**Background**

An integrator of welding lines needs an arc-welding robot with a tilting positioner for long steel frames. It has two stations, so that an operator loads one while the robot welds at the other. The integrator adds each customer's controller, welding source, wire feeder, hose pack, fixtures and fence.

**Goals**

- Work: up to 2.8 m long; with its fixture, up to 500 kg a station and 1.6 m swing diameter. The centre of mass may lie 200 mm off the turning axis and 400 mm off mid-length.
- At the welding station, the work turns fully round and tilts 90° each way.
- With the work level, the torch reaches its top along the whole length, pointing straight down.
- Turning axis at most 1.7 m above the floor for loading.
- Change of stations within 6 s.
- Setting down 500 kg moves the other station's work by 1 mm at most.
- The arm carries 20 kg at its tool flange and a 20 kg wire feeder.

**Constraints**

- 20 cells a year.
- Footprint on the floor, feet included: 5.0 × 1.7 m. Mass: 6,500 kg at most. M20 floor anchors are allowed.
- Tool flange: ISO 9409-1-50-4-M6.
- Fixtures have at each end a flange with twelve M16 on a 320 mm circle and a 100 mm spigot, 10 mm long. They can warm by 100 K.
- Welding current: 350 A lasting, 500 A at most, without harm to rotating parts. Spatter everywhere.
- Supply: 400 V three-phase, 8 kW mean. Site cabinets must unplug.
- A 16 kg torch cleaner goes on either side, as the site allows.
- The maker is a machine builder with fabrication, machining, finishing and assembly shops, and regular suppliers of castings, forgings, mouldings, gears, printed parts, heat treatment and electronics.

## Design

## Getting a 3.9 m beam low enough to load

The work is 2.8 m long, so I allow 3,128 mm between faceplates. With end arms, the beam behind the work is 3,930 mm long. Near 90° of tilt its corner swings 1,981 mm below the tilt axis, which sets the column's height.

| Layout | Result | Verdict |
|---|---|---|
| Separate positioners either side of the robot | 2 × 3.74 m, from robot axis to outer feet, = 7.5 m of floor | too long |
| One indexing head, upright column | turning axis at about 2.2 m on both sides | too high to load |
| Same, leaning 10° | about 1.78 m at loading | too high |
| Same, leaning 15° away from the robot | 1.54 m at loading, 2.44 m at welding | chosen |

The tilted beam's corner then passes about 17 mm above the column's foot plate. The M20 heads there are 20 mm high, so they are sunk flush.

The robot's pedestal reaches 1,800 mm above the floor, which puts the shoulder at 2,450 mm, level with the work. Its axis stands 2,990 mm from the column's foot. The largest work then indexes past the shoulder with about 0.3 m to spare, with the arm swung 90° aside.

## How long an arm

The hardest seam lies on top of the swing at the work's end. The nozzle points 46° off the tool flange's axis. Straight down, it puts the wrist centre 492 mm above the tip and 528 mm to one side. Held square to the reach, the wrist is 1,282 mm above the shoulder and √(2,276² + 528²) = 2,336 mm out. That takes 200 + √(2,136² + 1,282²) = 2,690 mm. A 200 mm shoulder offset, a 1,150 mm upper arm and a 1,780 mm forearm with a 200 mm offset reach 3,141 mm.

Three wrist motors of 2.9 kg each could sit at the wrist, but would put 8.7 × 9.81 × 1.78 = 152 Nm on J3. I put them behind the elbow and drive J4, J5 and J6 through three nested shafts. The price is coupled axes, which the controller must compensate. A 6822 bearing at the nose's tip relieves the J4 reducer of tilting moment.

## What each axis must hold

| Axis | Needed at the brief's limits, Nm | Rated, Nm |
|---|---|---|
| Index, one station empty | 500 × 9.81 × sin 15° × 1.97 = 2,500 | 3,130 |
| Tilt | 500 × 9.81 × cos 15° × 0.447 = 2,120 | 3,130 |
| Turn | 500 × 9.81 × 0.2 = 980 | 1,200 |
| J1 | acceleration only | 1,960 |
| J2 | 2,560 own weight (estimate) + 626 tool + 281 feeder = 3,470 | 4,600 |
| J3 | 806 own weight (estimate) + 400 + 56 = 1,260 | 1,600 |
| J4, J5 | 20 kg at 250 mm = 49, + 1 own weight (estimate) | 125, 51 |
| J6 | 20 kg at 100 mm = 20 | 20 |

The lean costs the index its holding torque. The tilt's margin also covers the drive end, which is heavier than the tail.

J2 could have a balancer, but that is another wearing part in the spatter. A 40 Nm motor on a 144:1 reducer gives 40 × 144 × 0.8 = 4,608 Nm without one. A 28 Nm motor would give 3,226 Nm and fail. J3 likewise needs 18 Nm, because 12 × 125 × 0.8 = 1,200 Nm falls short. At 175°/s the J2 motor turns at 4,200 rpm, of its 4,500.

Every motor has a brake, so parked axes draw no holding power. J2's holds 35 × 144 = 5,040 Nm.

## A fixture that grows, and 500 A through it

A steel fixture that spans the faceplates and warms by 100 K grows 3,128 × 0.000012 × 100 = 3.8 mm. Two fixed ends would push the arms apart. One end is driven. The other runs in a self-aligning 2214 bearing that slides 4 mm each way. With the beam upright, the drive arm therefore carries all the thrust: 4.7 kN × 0.9 m = 4.3 kNm at its root. A diaphragm stands in the beam under each arm's inner plate to take that push and pull.

A sprung brush takes the current from the tail faceplate's back. Laminate discs and sleeves, with silicone caps, insulate both faceplates. Twelve M12 on a 264 mm circle hold each by friction: 12 × 25 kN × 0.15 × 0.132 m = 5.9 kNm, against a 3.6 kNm peak. Conical spring washers follow the laminate's creep; the grip left under a hot fixture is still to be tested. A dowel would bridge the insulation.

## Loading without moving the weld

Each beam is a box, 720 mm deep at the middle and 500 mm at the ends, because the work hangs about 1.03 m in front of its centreline and twists it. Four ribs frame the index reducer under the column's top, and four more stand on the head's floor.

Welded dogs meet polyurethane buffers past each end of index and tilt. The index buffers, with the brake, stop the loaded head only from 45°/s. The stop circuit must therefore watch its slow-down over the last 115°.

## Making twenty a year

| Pieces | Material | Process and what it asks |
|---|---|---|
| Base rails, plates, beam faces, ribs | S355 | mostly laser-cut, rails sawn; welded; drive and foot seats faced after stress relief |
| Column, head and pedestal shells | S235, 8 mm | bent halves, with a backing bar behind each seam |
| Arm foot, turret | ductile iron | sand-cast; draft and machining stock |
| Upper arm, elbow, forearm, wrist fork | aluminium A356 | sand-cast over cores, aged to T6, machined |
| Wrist housing and covers | 6061-T6 | milled from solid, which needs no pattern |
| Gears and pinions | 16MnCr5 | hobbed, case-hardened; in the pinions, a groove where the keyway tool runs out |
| Spindles, housings, flanges | C45 | turned |
| Faceplates | C45, nickel-plated | cut, faced both sides; bare metal for brush and fixture |
| Guard pans | DC01 | spun |
| Wrist motor cover | PA12 | powder-sintered, without a mould |

The spindle pads carry 6 mm of stock, so that both ends of a welded beam can be bored in line. Motors, reducers, bearings, belts, seals, torch and cleaner are bought.

## Cables and what the integrator adds

J1, index and tilt have hollow reducers with a 72 mm cable way. The arm's loom lies in a 1.3 m slack coil in the foot, 180/1.3 = 138° a metre, and crosses J2 and J3 in sleeved bows. Site cables plug in at the base's rear end and at the arm's foot. The pedestal is tapped for the cleaner on both sides, and the elbow has a feeder pad on each side.

## Assembly and service

The base comes first, then the column with its index drive, and the head. Each tilt reducer goes in from outside, its gear cover and motor through the head's hatch, and its equipped beam follows. The pedestal, cleaner and arm follow, the arm from the foot up. Fork and forearm tube are reamed together for their dowels. The column's doors and the head's hatch give access to the index and tilt gear covers. The arm's encoder battery lies under its own lid; the positioner's comes off with the column's rear door.

## Check against the brief

| Target | Verdict |
|---|---|
| 500 kg, off centre | drive torques met; upright drive arm to be tested (estimate 73 MPa at its pad's weld, reversing with the tilt, so its fatigue life must be worked out before release) |
| 2.8 m length, 1.6 m swing | met: 3.13 m and 1.8 m |
| Full turn, 90° tilt each way | met at the welding station |
| Torch reach | met: 3.14 m for 2.69 m |
| Loading height | met: 1.54 m |
| Station change in 6 s | 180° at a mean 40°/s = 4.5 s, after at least 90/75 = 1.2 s to level an upright beam; to be tested loaded, and if too slow, welding must end with the beam level |
| 1 mm disturbance | estimate 0.5 mm; to be tested |
| 20 kg tool, 20 kg feeder | torques met, J5's by only 1 Nm on an own weight still to be worked out, if the tool's centre lies within 250 mm of the wrist centre and 100 mm of the flange's axis, which the integrator has yet to confirm |
| Footprint | met: 4.49 × 1.50 m |
| Mass | estimate 5,400 kg on twelve anchored feet; to be weighed |
| 100 K growth | met: 3.8 mm of 4 mm, if the fixture is bolted on with the float at its middle or nearer its inner stop |
| Tool and fixture interfaces, plugs, cleaner side | met |
| 350/500 A, spatter | 500 A brush, insulated plates, guard pans and sleeves; to be tested |
| 400 V, 8 kW mean | voltage met; power to be measured |
| 20 a year | processes suit it; not costed |

Trade-offs, and what stays open:

- At the loading station the beam may tilt only to about 45° before the largest work, or soon after it an end arm, meets the floor. That could crush the operator, so the stop circuit keeps a beam's tilt drive off and its brake on unless that beam's station switch is on and the other off; a switch that sticks on can't then free the beam at loading. The controller changes stations only with both beams level, and they are loaded so. The interlock sits in the cabinets, which the model leaves out, and the cell can't be released without it. This stays open until the integrator, who adds the controller, takes it on.
- With the largest work upright, the pedestal blocks a square approach to its low end.
- A J2 runaway at full speed bends its stop dog, which is then replaced.
- J2's reducer touches 175/6 = 29 rpm, so its allowed top and mean speeds must be checked before ordering, and J2 slowed if it exceeds them.

design.py (build123d, millimetres) builds the pieces and their assembly, and ends with product, the parts list, where each made piece names the folder of its shop programs. Its other words: bodies: what moves as one, the first standing still; joins: how the copies of a body hold; joints: a tree, each at 0 in the pose drawn; stops: copies that meet at the end of a range; couples: gears, screws, belts and cables; followers: pushed along until they touch; cables: drawn only; order: each copy with the way it comes from, and how far; show: about six seconds of the product at work; stands: false if it is held, hung or bolted down; mounted: what a wall, door or bench holds; carries: the load of its use; yearly: how many are made in a year; spec: the ratings, loads, sizes and flows of such a product; drives: what moves each axis; tools: tool points with their payload; tolerances: datums, sizes and fits that matter, by piece. Part 1 of 6:

FILE: design.py
"""Arc-welding cell: a six-axis arm on a pedestal, and a two-station positioner with five axes, on one base."""
import functools
from collections import namedtuple
from contextlib import contextmanager
from math import acos, asin, atan2, cos, degrees, hypot, pi, radians, sin, sqrt, tan

from build123d import *


def polar(r, angle):
    return (r * cos(radians(angle)), r * sin(radians(angle)))


def ring(pcd, count, first=0):
    return [polar(pcd / 2, first + 360 * k / count) for k in range(count)]


def corners(x, y, at=(0, 0)):
    return [(at[0] + i * x, at[1] + j * y) for i, j in ((1, 1), (-1, 1), (-1, -1), (1, -1))]


CENTRE = [(0, 0)]

# ---------------------------------------------------------------- Pose
LEAN = 15  # the index axis leans away from the arm
TILTS = {"A": -47.5, "B": 0}
UPPER_ARM_BACK, FOREARM_UP, WRIST_ROLL, WRIST_BEND = 21, 0.5, -120, 43

# ---------------------------------------------------------------- Base
BASE_FRONT, BASE_LENGTH, BASE_WIDTH = 650, 4290, 1300
RAIL_H, RAIL_W, RAIL_WALL, RAIL_R = 160, 80, 5, 8
DECK_T, WEB_T = 15, 10
CROSS_MEMBERS = (-3480, -2430, -1830, -1160, -570, 560)
CABLE_WAY = (280, 90)
SOCKETS = {"small": ((68, 88), (44, 62), corners(28, 38)), "24B": ((140, 43), (111, 34), corners(65, 16))}  # flange, body and screws of heavy-duty connectors
BASE_SOCKETS = [("24B", -80), ("small", -215), ("small", 215), ("24B", 80)]  # index and tilt motors, signals, welding return and turn motors, across the base's rear end
BASE_EARTH, BASE_AIR = 320, -310
SHOE_W, SHOE_OUT, SHOE_H, SHOE_TOE, SHOE_T, SHOE_R = 200, 100, 125, 40, 12, 21
SHOES_X, SHOES_Y = (-3540, -2440, -535, 535), (-520, 520)
ANCHOR_AT, JACK_AT = (-35, 60), (35, 60)
PLATE_T, FOOT_PLATE_T = 30, 20
FACING = 2  # depth of the seats that are faced after a weldment is stress-relieved
# Column and pedestal each stand on four sole bars, and these on four seat bars of the base. All are faced, together with the beads between them, and drilled after welding
BAR_W, BAR_STOCK, SEAT_BAR_T, SOLE_BAR_T, SOLE_BAR_IN = 100, 5, 20, 15, 10
SOLE_SINK_D, SOLE_PIN, SOLE_PIN_D, SOLE_PIN_L = 36, (100, 600), 16, 32  # holes for the screws' heads, and the dowels
SOLE_Z = RAIL_H + SEAT_BAR_T
PLATE_TOP = SOLE_Z + SOLE_BAR_T + FOOT_PLATE_T
BASE_MID = BASE_FRONT - BASE_LENGTH / 2

# ---------------------------------------------------------------- Pedestal and torch cleaner
PEDESTAL_X, PEDESTAL_Y, PEDESTAL_TOP = 790, 730, 1800
PEDESTAL_H = PEDESTAL_TOP + FACING - PLATE_T - PLATE_TOP
SHELL_T, SHELL_R, SEAM_GAP = 8, 12, 12
BACKING_W, BACKING_T = 50, 6
PEDESTAL_BOLTS = [(s * 600, v) for s in (1, -1) for v in (-415, 0, 415)] + [(v, s * 600) for s in (1, -1) for v in (-415, 0, 415)]
PEDESTAL_WELL, COLUMN_WELL = (680, 620), (860, 840)
GUSSET_OUT, GUSSET_H, GUSSET_T, GUSSET_AT = 200, 310, 20, 280
BRACKET_Z, BRACKET_TUBE, BRACKET_LENGTH, BRACKET_T = 1610, 100, 870, 15
BRACKET_BOLTS = corners(50, 82)
BEAD_RELIEF = (30, 3)  # in the bracket's back, over the pedestal's seam
CLEANER_LEAD, LEAD_HOLE = 100, 30  # from the seam to the hole for the cleaner's lead, and its size
CLEANER_Y, CLEANER_BOLTS = -990, [(-95, -120), (-95, 120)]

# ---------------------------------------------------------------- Column and head
COLUMN_X, COLUMN_HALF, COLUMN_CORNER, COLUMN_H, COLUMN_TOP_T = -2990, 500, 65, 1270, 20
COLUMN_BOLTS = [(200 * i, 200 * j) for i in range(-3, 4) for j in range(-3, 4) if 3 in (abs(i), abs(j))]
HEAD_HALF, HEAD_H, HEAD_FLOOR_T, HEAD_ROOF_T = 505, 860, 20, 6
TILT_Z = 430  # above the head's floor
LUG, LUG_OUT, LUGS_Z = (110, 90), 55, (70, 810)
SEAT_D, TILT_SEAT, SEAT_PLATE_T = 820, (830, 840), 25
SEAT_T, SEAT_FACES, SEAT_OPENING = 20, (560, 520), 680  # between the faces for reducer and gear cover, and their diameters
RIB_T, COLUMN_RIBS, HEAD_RIBS = 15, (268, 250, 200), (205, 300, 150)  # from the index axis, depth there and at the wall
# A welded dog meets a buffer 3 degrees past each end of index and tilt. r is their radius; block the width, height and thickness of dog and buffer block;
# middle the height of the buffer's axis; square_at the overrun at half stroke, where dog and buffer stand square; dogs the dogs' angles
EndStop = namedtuple("EndStop", "r block middle length stroke square_at dogs screws m")
END_STOPS = {"Index": EndStop(460, (80, 88, 40), 48, 130, 84, 9, (-45,), (0,), 12), "Tilt": EndStop(420, (160, 40, 40), 22, 90, 56, 8, (155, 205), (-50, 50), 10)}
INDEX_RANGE, TILT_RANGE = (0, 180), (-90, 90)
STATION_SWITCHES = ring(2 * END_STOPS["Index"].r, 2, END_STOPS["Index"].dogs[0])  # under the dog at each end of its travel
COVER_T, COVER_LAP, COVER_EDGE = 2, 30, 14
COVERS = {"door": (490, 590, 20), "panel": (290, 320, 20), "hatch": (740, 740, 40), "beam": (340, 300, 50), "hub": (460, 460, 200)}  # width, height, corner
COVER_THREADS = {"door": 6, "panel": 6, "hatch": 6, "beam": 5, "hub": 5}
DOOR_Z, PANEL_X, PANEL_Z = 930, 215, 1055

# ---------------------------------------------------------------- Beams; z runs out along the tilt axis, x along the beam
BEAM_HALF, BEAM_MID_HALF, BEAM_DEEP, BEAM_END, BEAM_THICK, BEAM_T = 1965, 400, 720, 500, 220, 5
HUB_T, HUB_HALF = 20, 580
DIAPHRAGMS, BEAM_COVER_X = (300, 1150), 720
ARM_INNER, ARM_PAD_T, ARM_PLATE_T, ARM_T, WRAP_T = 1685, 15, 12, 4, 3
ARM_DIAPHRAGM, ARM_DIAPHRAGM_WAY = ARM_INNER + (ARM_PLATE_T + BEAM_T) / 2, 120  # its outer face, and its cable way
ARM_REACH, ARM_NOSE_R, ARM_ROOT, ARM_THICK, ARM_CREASE, ARM_TAPER = 900, 220, 480, 272, 280, 4
SPINDLE_H, SPINDLE_D, SPINDLE_PILOT, SPINDLE_BOLTS = 35, 290, 200, ring(268, 8, 22.5)
SPINDLE_PAD_D, SPINDLE_PAD_T, SPINDLE_STOCK = 370, 30, 6  # the stock lies on the face, and all round bore and rim
SPINDLE_PAD_PLAY = 0.4  # of its milled rim in the laser-cut plate
GUARD_D, GUARD_H, GUARD_T, GUARD_R, GUARD_BOLTS = 510, 58, 2, 12, ring(340, 4, 45)
EAR_AT, EAR_D, EAR_HOLE = (280, 35), 90, 20  # radius and angle of the lifting ear
ARM_COVER_X = -440
FACEPLATE_D, FACEPLATE_T, FACEPLATE_BORE, INSULATOR_T = 440, 22, 100, 6
SPINDLE_FLANGE_D, SPINDLE_FLANGE_T, FACEPLATE_BOLTS = 296, 14, ring(264, 12, 15)
SLEEVE_D, SLEEVE_FLANGE, HEAVY_WASHER, SPRING_WASHER = 16, (31, 2), (13, 30, 6), (13, 29, 3)  # on the faceplate's screws
CAP_D = 28  # over the spindle flange's screws
FIXTURE_HOLES = ring(240, 4) + ring(320, 12)
BRUSH_AT, BRUSH_BOLTS, BRUSH_LEAD = (-195, 0), [(-195, 36), (-195, -36)], (-195, 82)

# ---------------------------------------------------------------- Arm
J2_OUT, J2_UP, UPPER_ARM, J3_OFFSET, FOREARM, FLANGE_OUT = 200, 650, 1150, 200, 1780, 100
FOOT_X, FOOT_Y, FOOT_T, FOOT_BOLTS = 535, 550, 30, corners(205, 205)
FOOT_NECK, NECK_BOLTS, FOOT_JACKS = 295, corners(78, 45, (0, 95)), corners(120, 245)
FOOT_EARTH, FOOT_PINS, FOOT_PIN_D = (-78, 105), ring(500, 2, 90), 12
NECK_TOP = 185
LIFTING_BOSSES, LIFTING_FACE, LIFTING_Z = {90: 176, 180: 166, 270: 176}, 43, 85  # angle and radius; from a boss's middle to its face; height of its thread
WING_HOLES, FEEDER_Z, FEEDER_FACE, FEEDER_BOLTS = [(128, 250), (135, 170), (-155, -185), (-90, -230)], 262, 94, corners(32, 20)
STOP_D, STOP_H, STOP_DEEP, STOP_SEAT, BUFFER_D = 40, 40, 80, 22, 60  # the dogs of J1, J2 and J3, and their buffers
J1_STOP_R, J1_STOP_SLIDE, J1_STOP_BOLTS, J1_STOP_PINS = 240, 62, corners(41, 36) + corners(41, 76), ring(82, 2)
J1_PIN_H, J1_PIN_ROOT, J1_PIN_FOOT, J1_STOP_PLATE = 70, 2, (100, 60, 14), (104, 230, 20)
BOX_DEEP, BOX_WIDE, BOX_HIGH, BOX_Z, BOX_T = 130, 415, 262, 8, 3
BOX_SOCKETS, BOX_SCREWS = [(-90, 65), (60, 65)], [(x, y) for x in (-170, 0, 170) for y in (22, BOX_HIGH - 22)]
BOX_POWER_AT, BOX_BATTERY_Z, BATTERY_CASE, CASE_SCREWS, LID_SCREWS = (80, 87), 210, 62, corners(48, 28), ring(72, 2)  # on the box's far side
BOARD_SIZE, BOARD_HOLES, BOARD_PLUG, BATTERY_HOLES = (90, 56), corners(40, 23), 36, [(0, 62), (0, -62)]
BOX_BOARD, DOOR_BOARD, DOOR_BATTERY = (-148, 140), (-90, -60), (90, -60)
J1_Z, TURRET_PARTING, TURRET_TOP, J1_MOTOR_Z = 245, 362, 405, 470
J2_Y, J2_MOTOR_GAP, J3_Y, J3_MOTOR_GAP = -120, 92, -155, 60
J2_STOP_R, J2_LUGS, J2_LUG_D = 215, (-155, 110), 64
J3_STOP_R, J3_LUGS, J3_LUG_D = 165, (32, 77), 50
LOOM_PAD, LOOM_BOLTS, LOOM_T, LOOM_RIM, LOOM_GRIP = (-278, J2_Y + J2_MOTOR_GAP, 764), ring(36, 2), 4, 100, 74  # the grip lies this far above the turret's pad
ELBOW_BRACKET_AT, ELBOW_BRACKET_STEP, ELBOW_GRIP_Y = (-20, 110), -75, 210
J2_BACK, J2_PORTS, J3_PORTS = -50, [(118, 0), (0, 118)], [(77, 0), (0, -77)]  # grease inlet and outlet
ARM_IN, ARM_PARTING, ARM_OUT = 165, 230, 294  # the upper arm's faces, from the arm's middle plane
UPPER_ARM_ROWS = [(0, -184, 180), (130, -196, 144), (260, -176, 112), (390, -156, 98), (575, -148, 96), (760, -146, 98), (890, -146, 102), (1020, -140, 110), (1150, -118, 118)]  # along, front, back
HOSE_PADS, HOSE_PAD_EDGE = [(104, 630), (117, 975)], 11  # their threads, and how far each pad stands out beyond these
UPPER_ARM_WINDOWS = [(-20, 340), (-20, 565), (-20, 790)]

# Along the forearm, from the J3 axis
MOTOR_FACE, GEARBOX_FACE, GEARBOX_FLOOR, J4_SEAT, NOSE_END, TUBE_JOINT, TUBE_END = 50, 70, 170, 420, 498, 815, 1260
GEARBOX_W, GEARBOX_R, CASING_D, TUBE_D, TUBE_FLANGE_D, COLLAR_D = 200, 28, 186, 120, 190, 144
NOSE_TUBE_D, NOSE_COLLAR_D, TUBE_FLANGE_T = 130, 176, 25
MOTOR_COVER_H, MOTOR_COVER_W = 138, 174
GEARBOX_BOLTS, GEARBOX_PINS = corners(87.5, 45) + corners(45, 87.5), [(20, 87.5), (20, -87.5)]
MOTOR_COVER_BOLTS, TUBE_BOLTS = corners(90, 22), ring(167, 8, 22.5)
WRIST_MOTORS = {"J4": (45, 135), "J5": (-45, 107), "J6": (-135, 79)}  # angle round the forearm, place of the gear's teeth
WRIST_MODULE, WRIST_PINION, WRIST_GEAR, WRIST_GEAR_W, WRIST_HUB = 1.5, 32, 48, 12, 12
WRIST_CENTRES = WRIST_MODULE * (WRIST_PINION + WRIST_GEAR) / 2
SHAFT_D = {"J4": 35, "J5": 20, "J6": 10}
J5_SHAFT_BORE, SHAFT_LEAD = 12.2, (0.45, 2)
J4_NEEDLE_W, J4_SHAFT_WAY, LINER_L = 16, 50, 1300  # the sealed needle bearing in the J4 shaft, the bore of the shoulder behind its 6907, and the J5 shaft's liner
KEY, KEY_SEAT, GEAR_KEY, PULLEY_KEY = 3, 1.8, 10, 16  # DIN 6885 A: width and height, depth in the shaft, lengths
COLLARS, KEEPER_BOLTS = {20: (32, 14, 6)}, ring(60, 3)  # DIN 705 A: outside, width, screw

# Along the forearm, from the wrist centre
FORK_W, FORK_SIDE, FORK_GAP, FORK_THROAT, FORK_BACK, FORK_SOCKET = 146, 82, 52, -200, -390, 96
FORK_END = TUBE_END - FOREARM
FORK_SCREWS, FORK_PINS = [22.5 + 45 * k for k in range(8)], [45 * k for k in range(8)]
FORK_ROW, FORK_PIN_D, FORK_PIN_L = 15, 8, 24  # screws and dowels stand in one row, this far from the tube's shoulder
FORK_POCKETS, POCKET_FLOOR = (-332, -256), 40
PORT_BOSS_D, PORT_BOSS_H, PORT_STOCK = 18, 1, 2  # spot-faced seats of the grease ports on the pockets' floors
FORK_WALL, RETAINER_T, RETAINER_BOLTS = -398, 8, ring(66, 4, 45)
CROSS_SHAFTS = {"J5": -329, "J6": -249}
BELT_SLACK, BELT_T, ROLLER_D, ROLLER_THROW = 2, 2, 32, 4  # the length that each tension roller takes up at mid throw
WRIST_COVER_H, WRIST_COVER_BOLTS = 36, [(x, y) for x in (-58, 58) for y in (-365, -210, -70)]
WRIST_PANEL, WRIST_PANEL_DEEP = (88, 390, 30, (0, -160)), 1.5
MITRE_MODULE, MITRE_TEETH, MITRE_TOE, MITRE_BACK, MITRE_SCREW = 1.5, 30, 16, 36, 31
CARTRIDGE_D, CARTRIDGE_IN, CARTRIDGE_BOLTS = 50, 38, ring(64, 4, 45)
CARTRIDGE_SEAL = (12, 22, 7)  # DIN 3760
PULLEY_D, PULLEY_Z, PULLEY_W = 43.4, 91, 20  # 28 teeth of 5 mm pitch
HOUSING_HALF, J6_SEAT = 50, 60
FLANGE_HOLES, FLANGE_PIN = ring(50, 4, 45), (25, 0)  # ISO 9409-1-50-4-M6
ADAPTER_H, MOUNT_H, SENSOR_H, TORCH_FOOT_T = 45, 65, 90, 15
MOUNT_BOLTS, SENSOR_BOLTS, TORCH_FOOT_BOLTS = ring(60, 4), ring(66, 4, 45), corners(18, 8)
TORCH_CLAMP, TORCH_ANGLE, TORCH_BEND, TORCH_NECK, TORCH_TIP = (245, 375), 24, 22, 235, 190

# ---------------------------------------------------------------- Drives
MODULE, PINION_TEETH, GEAR_TEETH, GEAR_W, GEAR_Z, GEAR_BORE = 2, 30, 120, 24, -68, 96
MOTOR_OFFSET = MODULE * (PINION_TEETH + GEAR_TEETH) / 2
GEAR_BOLTS, PIPE_BOLTS = ring(120, 6), ring(102, 3, 60)
PIN_D, PIN_L, PIN_IN = 10, 40, 16  # dowels in the outputs of the solid reducers
GEAR_COVER_H, PIPE_D, PIPE_BORE, PINION_WEB = 111, 80, 72, 12
INDEX_OUTLET, TILT_OUTLET = (90, 110), (85, 105)  # the grease outlets set the level: one in the head's floor, the others three quarters up the tilt reducers
GLAND, CORD = 2, 1.5  # an O-ring's chamfer and its cord, which it squeezes by 22%
LARGE_GLAND = 4  # on seats over 250 across, for a cord of 3
THINNING = 0.025  # of each tooth, in modules: a pair has twice this backlash

# A reducer's z = 0 is the motor side of its flange; its output face is at z = face.
Reducer = namedtuple("Reducer", "name kg d flange spigot back body face out holes m out_holes out_m pilot hub")
RV500C = Reducer("hollow cycloidal reducer RV-500C, 37.3:1, 4900 N m, with main bearings", 154, 520, 30, 460, 51, 456, 79.5, 420, ring(492, 16), 12, ring(360, 18), 16, 130, 110)
RV320C = Reducer("hollow cycloidal reducer RV-320C, 35.6:1, 3136 N m, with main bearings", 80, 440, 30, 380, 51, 376, 50, 340, ring(412, 16), 12, ring(280, 12), 16, 130, 110)
RV200C = Reducer("hollow cycloidal reducer RV-200C, 34.9:1, 1960 N m, with main bearings", 56, 345, 30, 290, 51, 290, 50, 256, ring(317, 12, 15), 12, ring(200, 9), 16, 130, 110)
RV500N = Reducer("cycloidal reducer RV-500N, 144:1, 4900 N m, with main bearings", 57, 325, 28, 274, 52.5, 274, 85, 250, ring(302, 16, 11.25), 12, ring(206, 14), 16, 100, 56)
RV160N = Reducer("cycloidal reducer RV-160N, 125:1, 1600 N m, with main bearings", 20, 238, 20, 196, 17, 200, 50, 180, ring(220, 12, 15), 10, ring(140, 10), 12, 80, 42)
SHG40 = Reducer("hollow strain wave reducer SHG-40-50, with crossed roller bearing", 5.4, 170, 15, 140, 20, 140, 45, 126, ring(158, 12, 15), 6, ring(80, 8, 22.5), 8, 62, 44)
SHG25 = Reducer("strain wave reducer SHG-25-50-2UJ, sealed and filled, with input shaft and crossed roller bearing", 1.4, 110, 10, 84, 10, 85, 28, 76, ring(102, 12, 15), 4, ring(38, 8), 6, 24, 20)
SHF20 = Reducer("strain wave reducer SHF-20-30, with crossed roller bearing", 1.0, 90, 10, 70, 10, 70, 26, 64, ring(84, 12, 15), 3, [polar(24, a) for a in (75, 105, 165, 195, 255, 285)], 5, 20, 20)

# A motor's z = 0 is its flange face; its shaft points to +z.
Motor = namedtuple("Motor", "name kg square across flange length cap_d cap pilot pcd m shaft shaft_l key end_m rotor_d added", defaults=(0,))
LARGE = Motor("AC servo motor 400 V 4.5 kW 28 N m 4500 rpm, with 35 N m brake, thermal protector and absolute encoder", 29, 174, 226, 18, 235, 150, 70, 114.3, 200, 12, 35, 55, 10, 8, 104)
MEDIUM = Motor("AC servo motor 400 V 2.5 kW 12 N m 4000 rpm, with 16 N m brake, thermal protector and absolute encoder", 11, 130, 166, 14, 148, 110, 38, 110, 145, 8, 24, 45, 8, 6, 78)
SMALL = Motor("AC servo motor 400 V 750 W 2.4 N m 5000 rpm, with 2.5 N m brake, thermal protector and absolute encoder", 2.9, 80, 104, 8, 102, 54, 30, 70, 90, 5, 19, 30, 6, 5, 44)
# J2 and J3 carry the arm's weight. Their motors are the long types of the same frames: more stack, with the same flange, shaft, brake and plugs.
J2_STACK, J3_STACK = 60, 40  # added to stack and case
LARGE_LONG = LARGE._replace(name="AC servo motor 400 V 5.5 kW 40 N m 4500 rpm, with 35 N m brake, thermal protector and absolute encoder", kg=38, length=LARGE.length + J2_STACK, added=J2_STACK)
MEDIUM_LONG = MEDIUM._replace(name="AC servo motor 400 V 3 kW 18 N m 4000 rpm, with 16 N m brake, thermal protector and absolute encoder", kg=14.5, length=MEDIUM.length + J3_STACK, added=J3_STACK)

# ---------------------------------------------------------------- Standard sizes
PITCH = {3: 0.5, 4: 0.7, 5: 0.8, 6: 1, 8: 1.25, 10: 1.5, 12: 1.75, 16: 2, 20: 2.5}
TAP_DRILL = {3: 2.5, 4: 3.3, 5: 4.2, 6: 5, 8: 6.8, 10: 8.5, 12: 10.2, 16: 14, 20: 17.5}
CLEAR = {3: 3.4, 4: 4.5, 5: 5.5, 6: 6.6, 8: 9, 10: 11, 12: 13.5, 16: 17.5, 20: 22}
HEAD = {3: 5.5, 4: 7, 5: 8.5, 6: 10, 8: 13, 10: 16, 12: 18, 16: 24, 20: 30}
COUNTERBORE = {4: 8, 5: 10, 6: 11, 8: 15, 10: 18, 12: 20, 16: 26, 20: 40}
SUNK_HEAD = {4: 9, 5: 11.2, 6: 13.4}
HUB_KEYWAY = {6: 3, 10: 3.3}  # depth in the hub for the motors' DIN 6885 keys, 6 x 6 and 10 x 8
CLINCH = {4: (5.4, 7.9), 5: (6.4, 8.7)}  # shank and body of self-clinching nuts
SOCKET = {3: 2.5, 4: 3, 5: 4, 6: 5, 8: 6, 10: 8, 12: 10, 16: 14, 20: 17}
BEARINGS = {"6000": (10, 26, 8), "6204": (20, 47, 14), "6304": (20, 52, 15), "6907": (35, 55, 10), "6810": (50, 65, 7), "6822": (110, 140, 16), "2214": (70, 125, 31)}
WASHERS = {6: (6.4, 12, 1.6), 12: (13, 24, 2.5), 16: (17, 30, 3)}  # ISO 7089, 300 HV
PLAY, WIDE_PLAY, TIGHT, EDGE = 0.04, 0.14, 0.02, 0.5  # clearance of small and of large pilots, off the shaft; grip of a bearing's seat; the usual lead-in
SNUG = 0.01  # grip of the smallest ball bearings' seats


# ================================================================ Features
# Each feature works on the part that is being built. A plane's normal points out of the metal, toward the tool.
# Machined features are also listed by piece, for the programs and for the threads of bought units.
FEATURES, _cut = {}, []


def piece(make):
    @functools.cache
    @functools.wraps(make)
    def once():
        _cut.clear()
        part = make()
        FEATURES[make.__name__] = list(_cut)
        return part
    return once


def above(z, x=0, y=0):
    return Plane((x, y, z), (1, 0, 0), (0, 0, 1))


def below(z, x=0, y=0):
    return Plane((x, y, z), (1, 0, 0), (0, 0, -1))


def side(y, way, x=0, z=0):
    """A face across y that looks toward way; its own y is the piece's z."""
    return Plane((x, y, z), (-way, 0, 0), (0, way, 0))


def radial(r, angle, z):
    return Plane((*polar(r, angle), z), (0, 0, 1), (*polar(1, angle), 0))


def front(x, z=0):
    return Plane((x, 0, z), (0, 1, 0), (1, 0, 0))


def shifted(points, by):
    return [(x + by[0], y + by[1]) for x, y in points]


def outline(points):
    """A polygon; a corner (x, y, r) is rounded."""
    with BuildSketch() as sketch:
        with BuildLine():
            area = sum(a[0] * b[1] - a[1] * b[0] for a, b in zip(points, [*points[1:], points[0]]))
            Polyline([p[:2] for p in points][::1 if area > 0 else -1], close=True)
        make_face()
        for x, y, r in (p for p in points if len(p) == 3):
            fillet(sketch.vertices().sort_by_distance((x, y, 0))[0], r)
    return sketch.face()


def rounded(w, h, r=0, at=(0, 0)):
    return outline([(*p, r) if r else p for p in corners(w / 2, h / 2, at)])


def octagon(w, h, corner, r=0):
    x, y = w / 2, h / 2
    half = [(x, corner - y), (x, y - corner), (x - corner, y), (corner - x, y)]
    return outline([(s * u, s * v, r) if r else (s * u, s * v) for s in (1, -1) for u, v in half])


def disc(d, at=(0, 0)):
    return Face(Wire.make_circle(d / 2, above(0, *at)))


def folded(line, t, r):
    """The section of a bent sheet: line is its outside, the metal lies to the left, r is the inner radius."""
    ways = [(Vector(*b) - Vector(*a)).normalized() for a, b in zip(line, line[1:])]
    outer, inner = [], []
    for point, a, b in zip(line, [ways[0], *ways], [*ways, ways[-1]]):
        across = Vector(0, 0, 1).cross(a + b) * (t / (1 + a.dot(b)))
        bent = a is not b
        outer.append((*point, r + t) if bent else point)
        inner.append((point[0] + across.X, point[1] + across.Y, *([r] if bent else [])))
    return outline(outer + inner[::-1])


def prism(face, z0, z1, plane=Plane.XY, mode=Mode.ADD):
    extrude(plane.offset(z0) * face, z1 - z0, dir=plane.z_dir, mode=mode)


def cut(face, z0, z1, plane=Plane.XY):
    prism(face, z0, z1, plane, Mode.SUBTRACT)


def stack(sections, plane=Plane.XY, mode=Mode.ADD, ruled=True):
    """A loft through (height, face)."""
    add(Solid.make_loft([(plane.offset(z) * face).outer_wire() for z, face in sections], ruled), mode=mode)


def spun(profile, plane=Plane.XY, mode=Mode.ADD):
    """A revolve about the plane's normal; the profile is (diameter, z) or (diameter, z, corner radius)."""
    face = Plane.XZ * outline([(p[0] / 2, *p[1:]) for p in profile])
    revolve(plane * face, Axis(plane.origin, plane.z_dir), mode=mode)
    if mode is Mode.ADD:
        _cut.append(dict(kind="spun", profile=profile))


def turned(outside, inside=(), edge=EDGE, drilled=0):
    """A turned body. Steps are (diameter, from, to), rising in z; every outer corner is chamfered."""
    points = [(d, z) for d, *span in outside for z in span]
    points += [(d, z) for d, *span in inside for z in span][::-1] or [(0, points[-1][1]), (0, points[0][1])]
    spun(chamfered(points, edge, drilled))


def chamfered(points, edge=EDGE, drilled=0):
    out = []
    for before, p, after in zip([points[-1], *points], points, [*points[1:], points[0]]):
        a, b = (Vector((q[0] - p[0]) / 2, q[1] - p[1]) for q in (before, after))
        if p[0] > drilled and len(p) == 2 and b.normalized().cross(a.normalized()).Z > 0.9 and min(a.length, b.length) > 1.5 * edge:
            out += [(p[0] + 2 * edge * v.normalized().X, p[1] + edge * v.normalized().Y) for v in (a, b)]
        else:
            out.append(p)
    return out


def _holes(plane, points, profile, **sizes):
    tool = Solid.revolve(Face(Wire.make_polygon([(d / 2, 0, z) for d, z in [(0, profile[0][1]), *profile]])), 360, Axis.Z)
    add([plane.location * Pos(*p) * tool for p in points], mode=Mode.SUBTRACT)
    _cut.append(dict(kind="hole", plane=plane, points=list(points), **sizes))


def drill(plane, points, d, depth, blind=False, ream=False, sink=None, spare=1):
    """Plain or reamed holes; a reamed mouth has a lead-in, sink is a counterbore's diameter and depth, and the drill goes spare past the reamer."""
    mouth = [(d + 2 * EDGE, 0), (d, -EDGE)] if ream else [(sink[0], 0), (sink[0], -sink[1]), (d, -sink[1])] if sink else [(d, 0)]
    end = [(d - 0.3, -depth)] * bool(spare) + [(d - 0.3, -depth - spare), (0, -depth - spare - 0.3 * (d - 0.3))] if blind and ream else [(0, -depth - 0.3 * d * blind)]
    _holes(plane, points, [*mouth, (d, -depth), *end], d=d, depth=depth, blind=blind, ream=ream, counterbore=sink, spare=spare)


def dowel_holes(plane, points, d, depth):
    """Blind, and reamed to the floor in the jig."""
    drill(plane, points, d, depth, blind=True, ream=True, spare=0)


def clear(plane, points, m, depth, sink=0, countersunk=False, washer=False):
    """Clearance holes for screws, counterbored by sink or countersunk."""
    d, head, wide = CLEAR[m], SUNK_HEAD.get(m), WASHERS[m][1] + 1 if washer else COUNTERBORE.get(m)
    mouth = [(wide, 0), (wide, -sink), (d, -sink)] if sink else [(head, 0), (d, (d - head) / 2)] if countersunk else [(d, 0)]
    _holes(plane, points, [*mouth, (d, -depth), (0, -depth)], d=d, depth=depth, blind=False, counterbore=sink and (wide, sink), countersink=countersunk and head)


def tap(plane, points, m, depth, through=False, fine=0, drilled=0):
    core, drilled = m - fine if fine else TAP_DRILL[m], drilled or depth + 3 * PITCH[m]
    end = [(0, -depth)] if through else [(core, -depth), (core, -drilled), (0, -drilled - 0.3 * core)]
    _holes(plane, points, [(m, 0), (m, -depth), *end], d=core, depth=depth if through else drilled, blind=not through, tap=m, thread=depth, fine=fine)


def grease_port(plane, wall):
    """M8 for a nipple or a sealing bolt, drilled on into the gear room."""
    tap(plane, CENTRE, 8, wall if wall < 20 else 13, through=wall < 20, drilled=wall + 3)


def bore(plane, d, depth, what, lead=EDGE):
    """A milled round seat with a lead-in."""
    spun([(0, 0), *([(d + 2 * lead, 0), (d, -lead)] if lead else [(d, 0)]), (d, -depth), (0, -depth)], plane, Mode.SUBTRACT)
    _cut.append(dict(kind="bore", plane=plane, d=d, depth=depth, lead=lead, what=what))


def lead_in(plane, d, size=EDGE):
    """The chamfer at the far mouth of a bore."""
    spun([(0, 0), (d + 2 * size, 0), (d - 1, -size - 0.5), (0, -size - 0.5)], plane, Mode.SUBTRACT)
    _cut.append(dict(kind="lead_in", plane=plane, d=d, lead=size))


def spot(plane, d, stock, what):
    """A round machined face on a casting."""
    bore(plane.offset(stock), d, stock, what, lead=0)


def skim(plane, w, h, stock, what):
    """A face that is milled right across."""
    cut(rounded(w, h), 0, stock, plane)
    _cut.append(dict(kind="skim", plane=plane, w=w, h=h, stock=stock, what=what))


def pocket(plane, face, depth, what):
    cut(face, -depth, 0, plane)
    _cut.append(dict(kind="pocket", plane=plane, face=face, depth=depth, what=what))


def break_edges(plate, least=100):
    """A ground chamfer on both sides of a plate's outline, and of the openings whose rim is longer than least"""
    faces = plate.faces().sort_by(Axis.Z)
    rims = [[wire for wire in face.wires() if wire.length > least] for face in (faces[0], faces[-1])]
    _cut.append(dict(kind="broken", blank=plate.part, rims=rims[0]))
    chamfer([edge for wires in rims for wire in wires for edge in wire.edges()], EDGE)


def key_outline(length, width=KEY):
    with BuildSketch() as sketch:
        SlotOverall(length, width)
    return sketch.face()


def key_seat(d, z, length=GEAR_KEY):
    """On the +x side of a shaft."""
    cut(key_outline(length), -KEY_SEAT, 1, radial(d / 2, 0, z))
    _cut.append(dict(kind="slot", plane=radial(d / 2, 0, z), w=KEY, length=length, depth=KEY_SEAT, what="key seat"))


def dowel_slots(plane, points, w, depth, run=4, through=False):
    """They point at the axis, so that the pilot centres and the dowels only drive."""
    for x, y in points:
        at, face = Plane(plane.location * Pos(x, y) * Rot(0, 0, degrees(atan2(y, x)))), key_outline(w + run, w)
        cut(face, -depth, 0, at)
        _cut.append(dict(kind="dowel_slot", plane=at, face=face, w=w, run=run, depth=depth, through=through, what="dowel slot"))


def key_top(d):
    return d / 2 - KEY_SEAT + KEY


def hub_keyway(width, reach, z0, z1):
    cut(rounded(reach, width, at=(reach / 2, 0)), z0, z1)
    _cut.append(dict(kind="keyway", w=width, reach=reach, z0=z0, z1=z1))


def relief(d, z0, z1):
    """A groove at the floor of a bore, into which the slotting tool runs out."""
    cut(disc(d), z0, z1)
    _cut.append(dict(kind="relief", d=d, z0=z0, z1=z1))


def pin_holes(r):
    """Two dowels between the screws of a reducer's output."""
    return ring(r.out - 2 * PIN_D, 2, 180 / len(r.out_holes))


def teeth(module, count, z0, z1):
    """Involute teeth of 20 degrees, cut into the blank; one tooth points along +x."""
    pitch = module * count / 2
    base, root, tip = pitch * cos(radians(20)), pitch - 1.25 * module, pitch + 1.1 * module
    involute = lambda r: tan(acos(base / r)) - acos(base / r)
    half = lambda r: degrees((pi / 2 - THINNING) * module / (2 * pitch) + involute(pitch) - involute(max(r, base)))
    low, step = max(base, root), 360 / count
    with BuildSketch() as wheel:
        with BuildLine():
            for k in range(count):
                flanks = [[polar(r, k * step + s * half(r)) for r in (low, (2 * low + tip) / 3, tip)] for s in (-1, 1)]
                for flank in flanks:
                    ThreePointArc(flank)
                Line(flanks[0][2], flanks[1][2])
                floor = [polar(root, k * step + half(low)), polar(root, (k + 1) * step - half(low))] if root < base else []
                Polyline(flanks[1][0], *floor, polar(low, (k + 1) * step - half(low)))
        make_face()
    cut(Face(Wire.make_circle(tip + 1), [wheel.face().outer_wire()]), z0, z1)
    _cut.append(dict(kind="teeth", module=module, count=count, z0=z0, z1=z1))


# ================================================================ Base
SEAT_BOLTS = PEDESTAL_BOLTS + shifted(COLUMN_BOLTS, (COLUMN_X, 0))


@piece
def make_deck():
    with BuildPart() as deck:
        prism(rounded(-COLUMN_X - BASE_WIDTH, BASE_WIDTH, at=(COLUMN_X / 2, 0)), 0, DECK_T)
        break_edges(deck)
    return deck.part


def bar_bolts(bolts):
    """Those in the bar that runs along x; four bars make a square, each ending on the side of the next."""
    return [(x, y) for x, y in bolts if y > BASE_WIDTH / 2 - BAR_W > x]


def seat_bar(bolts):
    with BuildPart() as bar:
        prism(rounded(BASE_WIDTH - BAR_W, BAR_W, at=(-BAR_W / 2, (BASE_WIDTH - BAR_W) / 2)), 0, SEAT_BAR_T)
        tap(above(SEAT_BAR_T), bar_bolts(bolts), 20, SEAT_BAR_T, through=True)
        drill(above(SEAT_BAR_T), [SOLE_PIN], SOLE_PIN_D, SEAT_BAR_T, ream=True)
    return bar.part


def sole_bar(bolts):
    out, corner = BASE_WIDTH / 2 - SOLE_BAR_IN, 35
    with BuildPart() as bar:
        prism(outline([(-out, out - BAR_W), (out - BAR_W, out - BAR_W), (out - BAR_W, out), (corner - out, out), (-out, out - corner)]), 0, SOLE_BAR_T)
        clear(above(SOLE_BAR_T), bar_bolts(bolts), 20, SOLE_BAR_T)
        dowel_slots(below(0), [(SOLE_PIN[0], -SOLE_PIN[1])], SOLE_PIN_D + PLAY, SOLE_BAR_T, through=True)
    return bar.part


@piece
def make_pedestal_seat_bar():
    return seat_bar(PEDESTAL_BOLTS)


@piece
def make_column_seat_bar():
    return seat_bar(COLUMN_BOLTS)


@piece
def make_pedestal_sole_bar():
    return sole_bar(PEDESTAL_BOLTS)


@piece
def make_column_sole_bar():
    return sole_bar(COLUMN_BOLTS)


@piece
def make_base_rail():
    with BuildPart() as rail:
        with BuildSketch(Plane.YZ):
            RectangleRounded(RAIL_W, RAIL_H, RAIL_R)
            RectangleRounded(RAIL_W - 2 * RAIL_WALL, RAIL_H - 2 * RAIL_WALL, RAIL_R - RAIL_WALL, mode=Mode.SUBTRACT)
        extrude(amount=BASE_LENGTH / 2 - WEB_T, both=True)
        tips = [p for p in shifted(SEAT_BOLTS, (-BASE_MID, (RAIL_W - BASE_WIDTH) / 2)) if abs(p[1]) < RAIL_W / 2]
        drill(above(RAIL_H / 2), tips, 24, RAIL_H)  # room for the taps and the screws' tips, through both walls so that it serves either side
    return rail.part


def web(width):
    with BuildPart() as plate:
        with BuildSketch():
            Rectangle(width, RAIL_H)
            RectangleRounded(*CABLE_WAY, 10, mode=Mode.SUBTRACT)
        extrude(amount=WEB_T)
    return plate.part


@piece
def make_base_end():
    return web(BASE_WIDTH)


@piece
def make_cross_member():
    return web(BASE_WIDTH - 2 * RAIL_W)


def socket_seat(plane, size, t, clinched=False):
    _, (w, h), holes = SOCKETS[size]
    cut(rounded(w + 1, h + 1, 4), -t, 0, plane)
    if clinched:
        drill(plane, holes, CLINCH[4][0], t)
    else:
        tap(plane, holes, 4, t, through=True)


@piece
def make_socket_member():
    """The base's rear end, where the cabinets plug in"""
    with BuildPart() as plate:
        prism(rounded(BASE_WIDTH, RAIL_H), 0, WEB_T)
        for size, x in BASE_SOCKETS:
            socket_seat(above(WEB_T, x), size, WEB_T)
        tap(above(WEB_T, BASE_EARTH), CENTRE, 8, WEB_T, through=True)
        tap(above(WEB_T, BASE_AIR), CENTRE, 16, WEB_T, through=True, fine=1)
    return plate.part


@piece
def make_anchor_shoe():
    x = SHOE_W / 2
    with BuildPart() as shoe:
        prism(folded([(-x, SHOE_H), (-x, 0), (x, 0), (x, SHOE_H)], SHOE_T, SHOE_R), 0, SHOE_OUT, side(0, 1))
        cut(outline([(20, SHOE_H), (SHOE_OUT, SHOE_TOE), (SHOE_OUT, SHOE_H)]), -x, x, front(0))
        drill(above(SHOE_T), [ANCHOR_AT], 24, SHOE_T)  # for an M20 floor anchor
        tap(above(SHOE_T), [JACK_AT], 12, SHOE_T, through=True)
    return shoe.part


# ================================================================ Pedestal
@piece
def make_pedestal_foot_plate():
    with BuildPart() as plate:
        with BuildSketch():
            RectangleRounded(BASE_WIDTH, BASE_WIDTH, 30)
            RectangleRounded(*PEDESTAL_WELL, 60, mode=Mode.SUBTRACT)
            with Locations(PEDESTAL_BOLTS):
                Circle(SOLE_SINK_D / 2, mode=Mode.SUBTRACT)
        extrude(amount=FOOT_PLATE_T)
        break_edges(plate)
    return plate.part


@piece
def make_pedestal_shell():
    x, y, gap = PEDESTAL_X / 2, PEDESTAL_Y / 2, SEAM_GAP / 2
    with BuildPart() as shell:
        prism(folded([(gap, -y), (x, -y), (x, y), (gap, y)], SHELL_T, SHELL_R), 0, PEDESTAL_H)
        for way in (1, -1):  # the cleaner goes on either side, and its lead to the left or right of the bracket
            cut(disc(LEAD_HOLE), -SHELL_T, 0, side(way * y, way, CLEANER_LEAD, BRACKET_Z - PLATE_TOP))
            face = side(way * y, way, z=BRACKET_Z - PLATE_TOP)
            tap(face, [p for p in BRACKET_BOLTS if p[0] * way < 0], 8, SHELL_T, through=True)
    return shell.part


def backing(length):
    """The bar behind a seam between two shells"""
    with BuildPart() as bar:
        prism(rounded(BACKING_W, length), 0, BACKING_T)
    return bar.part


@piece
def make_pedestal_backing_bar():
    return backing(PEDESTAL_H - 20)


@piece
def make_gusset():
    with BuildPart() as gusset:
        prism(outline([(12, 0), (GUSSET_OUT, 0), (GUSSET_OUT, 12), (12, GUSSET_H), (0, GUSSET_H), (0, 12)]), 0, GUSSET_T)
    return gusset.part


@piece
def make_pedestal_top_plate():
    with BuildPart() as plate:
        with BuildSketch():
            RectangleRounded(PEDESTAL_X + 50, PEDESTAL_Y + 70, 25)
            Circle(100, mode=Mode.SUBTRACT)  # hand hole
        extrude(amount=PLATE_T)
        break_edges(plate)
        seat = PLATE_T - FACING
        pocket(above(PLATE_T), rounded(2 * FOOT_NECK + 20, FOOT_Y + 20, 20), FACING, "seat of the arm")
        tap(above(seat), FOOT_BOLTS, 20, seat, through=True)
        drill(above(seat), FOOT_PINS, FOOT_PIN_D, seat, ream=True)
    return plate.part


@piece
def make_bracket_plate():
    with BuildPart() as plate:
        prism(rounded(150, 215, 5), 0, BRACKET_T)
        pocket(below(0), rounded(BEAD_RELIEF[0], 250, 11), BEAD_RELIEF[1], "relief for the seam")
        clear(above(BRACKET_T), BRACKET_BOLTS, 8, BRACKET_T)
    return plate.part


@piece
def make_bracket_tube():
    with BuildPart() as tube:
        with BuildSketch():
            RectangleRounded(BRACKET_TUBE, BRACKET_TUBE, RAIL_R)
            RectangleRounded(BRACKET_TUBE - 2 * RAIL_WALL, BRACKET_TUBE - 2 * RAIL_WALL, RAIL_R - RAIL_WALL, mode=Mode.SUBTRACT)
        extrude(amount=BRACKET_LENGTH)
    return tube.part


@piece
def make_bracket_cap():
    with BuildPart() as cap:
        prism(rounded(BRACKET_TUBE, BRACKET_TUBE, RAIL_R), 0, BEAM_T)
    return cap.part


@piece
def make_cleaner_shelf():
    with BuildPart() as shelf:
        prism(rounded(180, 320, 5, (-30, 0)), 0, WEB_T)
        tap(above(WEB_T), CLEANER_BOLTS, 10, WEB_T, through=True)
    return shelf.part


# ================================================================ Access covers
def cover_screws(kind):
    w, h, r = COVERS[kind]
    inset = r - (r - COVER_EDGE) / sqrt(2)
    return corners(round(w / 2 - inset), round(h / 2 - inset)) + [(s * (w / 2 - COVER_EDGE), 0) for s in (1, -1) if h > 500]


def opening(plane, kind, t):
    w, h, r = COVERS[kind]
    cut(rounded(w - 2 * COVER_LAP, h - 2 * COVER_LAP, max(r - COVER_LAP, 25)), -t, 0, plane)
    tap(plane, cover_screws(kind), COVER_THREADS[kind], t, through=True)


def cover(kind, t=COVER_T):
    with BuildPart() as sheet:
        prism(rounded(*COVERS[kind]), 0, t)
        with Locations(cover_screws(kind)):
            Hole((COVER_THREADS[kind] + 1) / 2)
        break_edges(sheet)
    return sheet.part


@piece
def make_column_door():
    return cover("door")


@piece
def make_battery_door():
    """The rear door, which carries the positioner's encoder battery"""
    with BuildPart() as door:
        add(cover("door", BOX_T))
        drill(above(BOX_T), shifted(BOARD_HOLES, DOOR_BOARD), 4.2, BOX_T)
        tap(above(BOX_T), shifted(BATTERY_HOLES, DOOR_BATTERY), 3, BOX_T, through=True)
    return door.part


@piece
def make_column_panel():
    return cover("panel")


@piece
def make_head_hatch():
    return cover("hatch")


@piece
def make_beam_cover():
    return cover("beam")


@piece
def make_hub_cover():
    return cover("hub")


# ================================================================ Column and head
def half_shell(half):
    gap, short = SEAM_GAP / 2, half - COLUMN_CORNER
    return [(gap, -half), (short, -half), (half, -short), (half, short), (short, half), (gap, half)]


@piece
def make_column_foot_plate():
    with BuildPart() as plate:
        prism(octagon(BASE_WIDTH, BASE_WIDTH, 40), 0, FOOT_PLATE_T)
        cut(rounded(*COLUMN_WELL, 100), 0, FOOT_PLATE_T)
        with Locations(COLUMN_BOLTS):
            Hole(SOLE_SINK_D / 2)
        break_edges(plate)
    return plate.part


def column_shell(lean):
    """Half of the column. Its lower edge follows the foot plate, square to the sheet, and runs level through each bend."""
    line, low = half_shell(COLUMN_HALF), -150
    setback = (SHELL_R + SHELL_T) * tan(radians(22.5))
    floor = lambda *points: max(-p.X * tan(radians(lean)) for p in points)
    with BuildPart() as shell:
        prism(folded(line, SHELL_T, SHELL_R), low, COLUMN_H)
        last = None
        for k, (a, b) in enumerate(zip(line, line[1:])):
            way = (Vector(*b) - Vector(*a)).normalized()
            inward = Vector(0, 0, 1).cross(way) * SHELL_T
            a, b = Vector(*a) + way * setback * (k > 0), Vector(*b) - way * setback * (k < 4)
            length = (b - a).length
            cut(outline([(0, low), (length, low), (length, floor(b, b + inward)), (0, floor(a, a + inward))]), -SHELL_T - 1, 1, Plane(a, way, -inward))
            if last:
                end, before = last
                zone = [end - before, a - inward, a + inward * 2, end + before * 2]
                cut(outline([(p.X, p.Y) for p in zone]), low, floor(end, end + before, a, a + inward) + 1)
            last = b, inward
        opening(front(COLUMN_HALF, DOOR_Z), "door", SHELL_T)
        for way in (1, -1):
            opening(side(way * COLUMN_HALF, way, PANEL_X, PANEL_Z), "panel", SHELL_T)
    return shell.part

@piece
def make_column_front_shell():
    return column_shell(LEAN)


@piece
def make_column_rear_shell():
    return column_shell(-LEAN)


@piece
def make_column_backing_bar():
    return backing(COLUMN_H - 30)


@piece
def make_column_top_plate():
    with BuildPart() as plate:
        prism(octagon(2 * COLUMN_HALF + 40, 2 * COLUMN_HALF + 40, COLUMN_CORNER + 10), 0, COLUMN_TOP_T)
        Hole(SEAT_OPENING / 2)
        break_edges(plate)
        tap(above(COLUMN_TOP_T), STATION_SWITCHES, 12, COLUMN_TOP_T, through=True, fine=1)
    return plate.part


# Four ribs frame the index reducer under the column's top, and four on the head's floor; the long ones run on to the walls.
# With them 100 kg put on one station moves the other by 0.1 mm.
def rib(ribs, half=0, tab=0):
    """A cross rib, or with half a long one; its tab reaches through the column's top plate to the seat ring"""
    (at, deep, end), chord = ribs, 185
    right = [(half, 0), (half, end), (at + 2 * RIB_T, deep)] if half else [(at, 0), (at, deep)]
    right = [(chord, -tab), (chord, 0)] * bool(tab) + right
    with BuildPart() as plate:
        prism(outline(right + [(-x, y) for x, y in right[::-1]]), 0, RIB_T)
    return plate.part


@piece
def make_column_rib():
    return rib(COLUMN_RIBS, COLUMN_HALF - SHELL_T, COLUMN_TOP_T)


@piece
def make_column_cross_rib():
    return rib(COLUMN_RIBS, tab=COLUMN_TOP_T)


@piece
def make_head_rib():
    return rib(HEAD_RIBS, HEAD_HALF - SHELL_T)


@piece
def make_head_cross_rib():
    return rib(HEAD_RIBS)


def gear_cover_bolts(r):
    return [polar(r.spigot / 2 + 16, s * (33.75 + 45 * k)) for s in (1, -1) for k in range(4)]


def reducer_seat(face, r):
    """Carries a hollow reducer; z = 0 is the face for its gear cover."""
    top = SEAT_PLATE_T - FACING
    with BuildPart() as seat:
        prism(face, -FACING, top)
        break_edges(seat)
        spot(above(SEAT_T), SEAT_FACES[0], top - SEAT_T, "reducer face")
        spot(below(0), SEAT_FACES[1], FACING, "gear cover face")
        bore(above(SEAT_T), r.spigot, SEAT_T, "reducer seat")
        tap(above(SEAT_T), r.holes, r.m, SEAT_T, through=True)
        tap(above(SEAT_T), gear_cover_bolts(r), 10, SEAT_T, through=True)
    return seat.part


@piece
def make_seat_ring():
    return reducer_seat(disc(SEAT_D), RV500C)


@piece
def make_tilt_seat():
    return reducer_seat(rounded(*TILT_SEAT[::-1], 10), RV320C)


def output_seat(r, t):
    """Face, pilot and screw holes for the hollow reducer's output"""
    spot(below(FACING), r.body + 14, FACING, "reducer face")
    bore(below(FACING), r.pilot, t - FACING, "pilot bore")
    clear(below(FACING), r.out_holes, r.out_m, t - FACING)


@piece
def make_head_floor():
    with BuildPart() as plate:
        prism(octagon(2 * HEAD_HALF + 20, 2 * HEAD_HALF + 20, COLUMN_CORNER + 5), 0, HEAD_FLOOR_T)
        break_edges(plate)
        output_seat(RV500C, HEAD_FLOOR_T)
        grease_port(above(HEAD_FLOOR_T, *INDEX_OUTLET), HEAD_FLOOR_T - FACING)
    return plate.part


@piece
def make_head_shell():
    with BuildPart() as shell:
        prism(folded(half_shell(HEAD_HALF), SHELL_T, SHELL_R), 0, HEAD_H)
        cut(disc(SEAT_OPENING), -SHELL_T, 0, front(HEAD_HALF, TILT_Z))
    return shell.part


@piece
def make_head_backing_bar():
    return backing(HEAD_H - 20)


@piece
def make_head_roof():
    with BuildPart() as plate:
        prism(octagon(2 * HEAD_HALF + 20, 2 * HEAD_HALF + 20, COLUMN_CORNER + 5), 0, HEAD_ROOF_T)
        opening(above(HEAD_ROOF_T), "hatch", HEAD_ROOF_T)
        break_edges(plate)
    return plate.part


@piece
def make_head_lug():
    """Takes a lifting eye or the screen between the stations."""
    with BuildPart() as lug:
        prism(rounded(*LUG, 20), 0, LUG_OUT)
        tap(above(LUG_OUT), CENTRE, 20, 32)
    return lug.part


# ================================================================ Beams
BEAM_SLOPE = (BEAM_DEEP - BEAM_END) / 2 / (BEAM_HALF - BEAM_MID_HALF)
BEAM_LIP = 4  # the face plates stand over the edge strips, for the weld


def beam_edge(x):
    return BEAM_DEEP / 2 - max(abs(x) - BEAM_MID_HALF, 0) * BEAM_SLOPE


def beam_face():
    return outline([(s * x, s * beam_edge(x)) for s in (1, -1) for x in (BEAM_HALF, BEAM_MID_HALF, -BEAM_MID_HALF, -BEAM_HALF)])


@piece
def make_hub_plate():
    """Its long edges lie over the beam's edge strips, which take the overhung load."""
    edge = [(x, beam_edge(x) - BEAM_LIP - BEAM_T / 2, *r) for x, *r in ((HUB_HALF, 60), (BEAM_MID_HALF,), (-BEAM_MID_HALF,), (-HUB_HALF, 60))]
    with BuildPart() as plate:
        prism(outline([(s * x, s * y, *r) for s in (1, -1) for x, y, *r in edge]), 0, HUB_T)
        break_edges(plate)
        output_seat(RV320C, HUB_T)
    return plate.part


@piece
def make_beam_back():
    with BuildPart() as plate:
        prism(beam_face(), 0, BEAM_T)
        cut(rounded(2 * DIAPHRAGMS[0] - 30, BEAM_DEEP - 40, 60), 0, BEAM_T)  # for a weld to the hub plate beside the strips and diaphragms
        break_edges(plate)
    return plate.part


@piece
def make_beam_front():
    with BuildPart() as plate:
        prism(beam_face(), 0, BEAM_T)
        opening(above(BEAM_T), "hub", BEAM_T)
        for s in (1, -1):
            opening(above(BEAM_T, s * BEAM_COVER_X), "beam", BEAM_T)
            cut(rounded(160, 300, 40, (s * (ARM_INNER + ARM_THICK / 2), 0)), 0, BEAM_T)  # cable way
        break_edges(plate)
    return plate.part


@piece
def make_beam_edge_strip():
    line = [(x, beam_edge(x) - BEAM_LIP) for x in (BEAM_HALF - 1, BEAM_MID_HALF, -BEAM_MID_HALF, 1 - BEAM_HALF)]
    with BuildPart() as strip:
        prism(folded(line, BEAM_T, SHELL_R), 0, BEAM_THICK - 2 * BEAM_T)
    return strip.part


def bulkhead(x, hole=PIPE_BORE):
    """A plate across the beam, whose outer face lies at x."""
    wall = BEAM_T * (hypot(1, BEAM_SLOPE) if x > BEAM_MID_HALF else 1)
    with BuildPart() as plate:
        with BuildSketch():
            Rectangle(2 * (beam_edge(x) - BEAM_LIP - wall), BEAM_THICK - 2 * BEAM_T)
            if hole:
                Circle(hole / 2, mode=Mode.SUBTRACT)
        extrude(amount=BEAM_T)
    return plate.part


@piece
def make_inner_diaphragm():
    return bulkhead(DIAPHRAGMS[0])


@piece
def make_outer_diaphragm():
    return bulkhead(DIAPHRAGMS[1])


@piece
def make_arm_diaphragm():
    """Stands under an end arm's inner plate, and leads its push and pull into the edge strips"""
    with BuildPart() as plate:
        add(bulkhead(ARM_DIAPHRAGM, ARM_DIAPHRAGM_WAY))
        break_edges(plate)
    return plate.part


@piece
def make_beam_end():
    return bulkhead(BEAM_HALF - 2, 0)


# An end arm's origin is on the turn axis, in its inner face; x runs away from the beam, z into the arm.
ARM_FLANK = degrees(acos(ARM_NOSE_R / hypot(ARM_REACH, ARM_ROOT / 2)) + atan2(ARM_ROOT / 2, ARM_REACH)) - 90


def arm_outline(inset=0, reach=ARM_REACH):
    r, nose = ARM_NOSE_R - inset, 90 - ARM_FLANK
    root = ARM_ROOT / 2 - inset / cos(radians(ARM_FLANK))
    with BuildSketch() as sketch:
        with BuildLine():
            Polyline(polar(r, nose), (-reach, root), (-reach, -root), polar(r, -nose))
            ThreePointArc(polar(r, -nose), (r, 0), polar(r, nose))
        make_face()
    return sketch.face()


def arm_back(z):
    """The line of the arm's outer face, from beyond the nose to the root."""
    crease, tip = ARM_CREASE - ARM_REACH, ARM_NOSE_R + 20
    return [(tip, z - (tip - crease) * tan(radians(ARM_TAPER))), (crease, z), (-ARM_REACH, z)]


@piece
def make_arm_pad():
    with BuildPart() as pad:
        with BuildSketch():
            RectangleRounded(ARM_THICK + 16, BEAM_END, 5)
            RectangleRounded(160, 300, 40, mode=Mode.SUBTRACT)
        extrude(amount=ARM_PAD_T)
        break_edges(pad)
    return pad.part


@piece
def make_spindle_pad():
    """Welded flush into an end arm's inner plate; the two of a beam are then faced and bored in line"""
    t = SPINDLE_PAD_T - SPINDLE_STOCK
    with BuildPart() as pad:
        prism(disc(SPINDLE_PAD_D), 0, SPINDLE_PAD_T)
        spot(below(SPINDLE_STOCK), SPINDLE_D + 4, SPINDLE_STOCK, "spindle face")
        bore(below(SPINDLE_STOCK), SPINDLE_PILOT, t, "spindle seat")
        tap(below(SPINDLE_STOCK), SPINDLE_BOLTS, 10, t, through=True)
        tap(below(0), GUARD_BOLTS, 6, 12)
    return pad.part


def spindle_seat():
    cut(disc(30, (BRUSH_LEAD[0], -BRUSH_LEAD[1])), 0, ARM_PLATE_T)
    cut(disc(SPINDLE_PAD_D + SPINDLE_PAD_PLAY), 0, ARM_PLATE_T)
    tap(below(0), BRUSH_BOLTS, 6, ARM_PLATE_T, through=True)


@piece
def make_arm_inner_plate():
    with BuildPart() as plate:
        prism(arm_outline(), 0, ARM_PLATE_T)
        spindle_seat()
    return plate.part


@piece
def make_drive_arm_plate():
    reach, angle = EAR_AT
    with BuildPart() as plate:
        prism(arm_outline(), 0, ARM_PLATE_T)
        with BuildSketch():  # lifting ear
            with Locations(polar(reach / 2, angle)):
                SlotCenterToCenter(reach, EAR_D, rotation=angle)
        extrude(amount=ARM_PLATE_T)
        cut(disc(EAR_HOLE, polar(reach, angle)), 0, ARM_PLATE_T)
        spindle_seat()
        opening(below(0, ARM_COVER_X), "beam", ARM_PLATE_T)  # hand hole for the turn motor's plugs
    return plate.part


@piece
def make_arm_wrap():
    edge = arm_back(ARM_THICK - ARM_T)
    with BuildPart() as wrap:
        prism(arm_outline(), ARM_PLATE_T, ARM_THICK)
        cut(arm_outline(WRAP_T), 0, ARM_THICK)
        cut(outline([*edge, (-ARM_REACH, ARM_THICK + 1), (edge[0][0], ARM_THICK + 1)]), -ARM_ROOT, ARM_ROOT, side(0, -1))
    return wrap.part


@piece
def make_arm_outer_plate():
    slope = above(ARM_THICK - (ARM_REACH - ARM_CREASE) * tan(radians(ARM_TAPER))).rotated((0, ARM_TAPER, 0))
    with BuildPart() as plate:
        prism(folded(arm_back(ARM_THICK), ARM_T, 6), -ARM_ROOT, ARM_ROOT, side(0, -1))
        prism(arm_outline(1, ARM_REACH + 10), -40, 10, slope, Mode.INTERSECT)
    return plate.part


@piece
def make_guard_pan():
    """Shields the spindle and the brush from spatter."""
    with BuildPart() as pan:
        inner, hole = GUARD_D - 2 * GUARD_T, SPINDLE_D + 4
        spun([(hole, 0), (GUARD_D, 0, GUARD_R + GUARD_T), (GUARD_D, GUARD_H), (inner, GUARD_H), (inner, GUARD_T, GUARD_R), (hole, GUARD_T)])
        clear(above(GUARD_T), GUARD_BOLTS + BRUSH_BOLTS, 6, GUARD_T)
        drill(above(GUARD_T), [BRUSH_LEAD], 24, GUARD_T)
    return pan.part


HEADSTOCK_PORTS = [radial(SPINDLE_D / 2, angle, 16) for angle in (0, 180)]


@piece
def make_headstock_housing():
    """Holds the turn drive's reducer and motor"""
    motor = SPINDLE_H - J3_MOTOR_GAP
    with BuildPart() as housing:
        spun(chamfered([(SPINDLE_PILOT - WIDE_PLAY, motor), (SPINDLE_PILOT - WIDE_PLAY, 0), (SPINDLE_D, 0), (SPINDLE_D, SPINDLE_H), (RV160N.spigot + 2 * GLAND, SPINDLE_H), (RV160N.spigot, SPINDLE_H - GLAND),
                        (RV160N.spigot, 15), (MEDIUM.pilot, 15), (MEDIUM.pilot, motor + GLAND), (MEDIUM.pilot + 2 * GLAND, motor)]))
        for port in HEADSTOCK_PORTS:
            grease_port(port, 52)
        clear(above(SPINDLE_H), SPINDLE_BOLTS, 10, SPINDLE_H)
        tap(above(SPINDLE_H), RV160N.holes, RV160N.m, 20)
        tap(below(motor), ring(MEDIUM.pcd, 4, 45), MEDIUM.m, 20)
    return housing.part


# The tail spindle runs in one self-aligning bearing, whose outer ring slides in the housing as the fixture grows.
# Without a fixture its spacer rests in the housing's rear bore, 0.8 degrees off the axis.
TAIL_BACK, TAIL_FLOAT, TAIL_SPACER_D = -60, 4, 82  # the spindle's end inside the arm, and its float each way
TAIL_RETAINER_T, TAIL_RETAINER_BOLTS = 6, ring(150, 4)
TAIL_BEARING = SPINDLE_H - TAIL_FLOAT - BEARINGS["2214"][2]


@piece
def make_tail_housing():
    d, back, pilot, shoulder = BEARINGS["2214"][1], TAIL_BACK + TAIL_FLOAT + 2, FACING - ARM_PLATE_T, TAIL_BEARING - TAIL_FLOAT
    with BuildPart() as housing:
        turned([(160, back, pilot), (SPINDLE_PILOT - WIDE_PLAY, pilot, 0), (SPINDLE_D, 0, SPINDLE_H)],
               [(TAIL_SPACER_D + 2, back, shoulder - 4), (d - 8, shoulder - 4, shoulder), (d + PLAY, shoulder, SPINDLE_H)])
        clear(above(SPINDLE_H), SPINDLE_BOLTS, 10, SPINDLE_H)
        tap(above(SPINDLE_H), TAIL_RETAINER_BOLTS, 6, 13)
    return housing.part
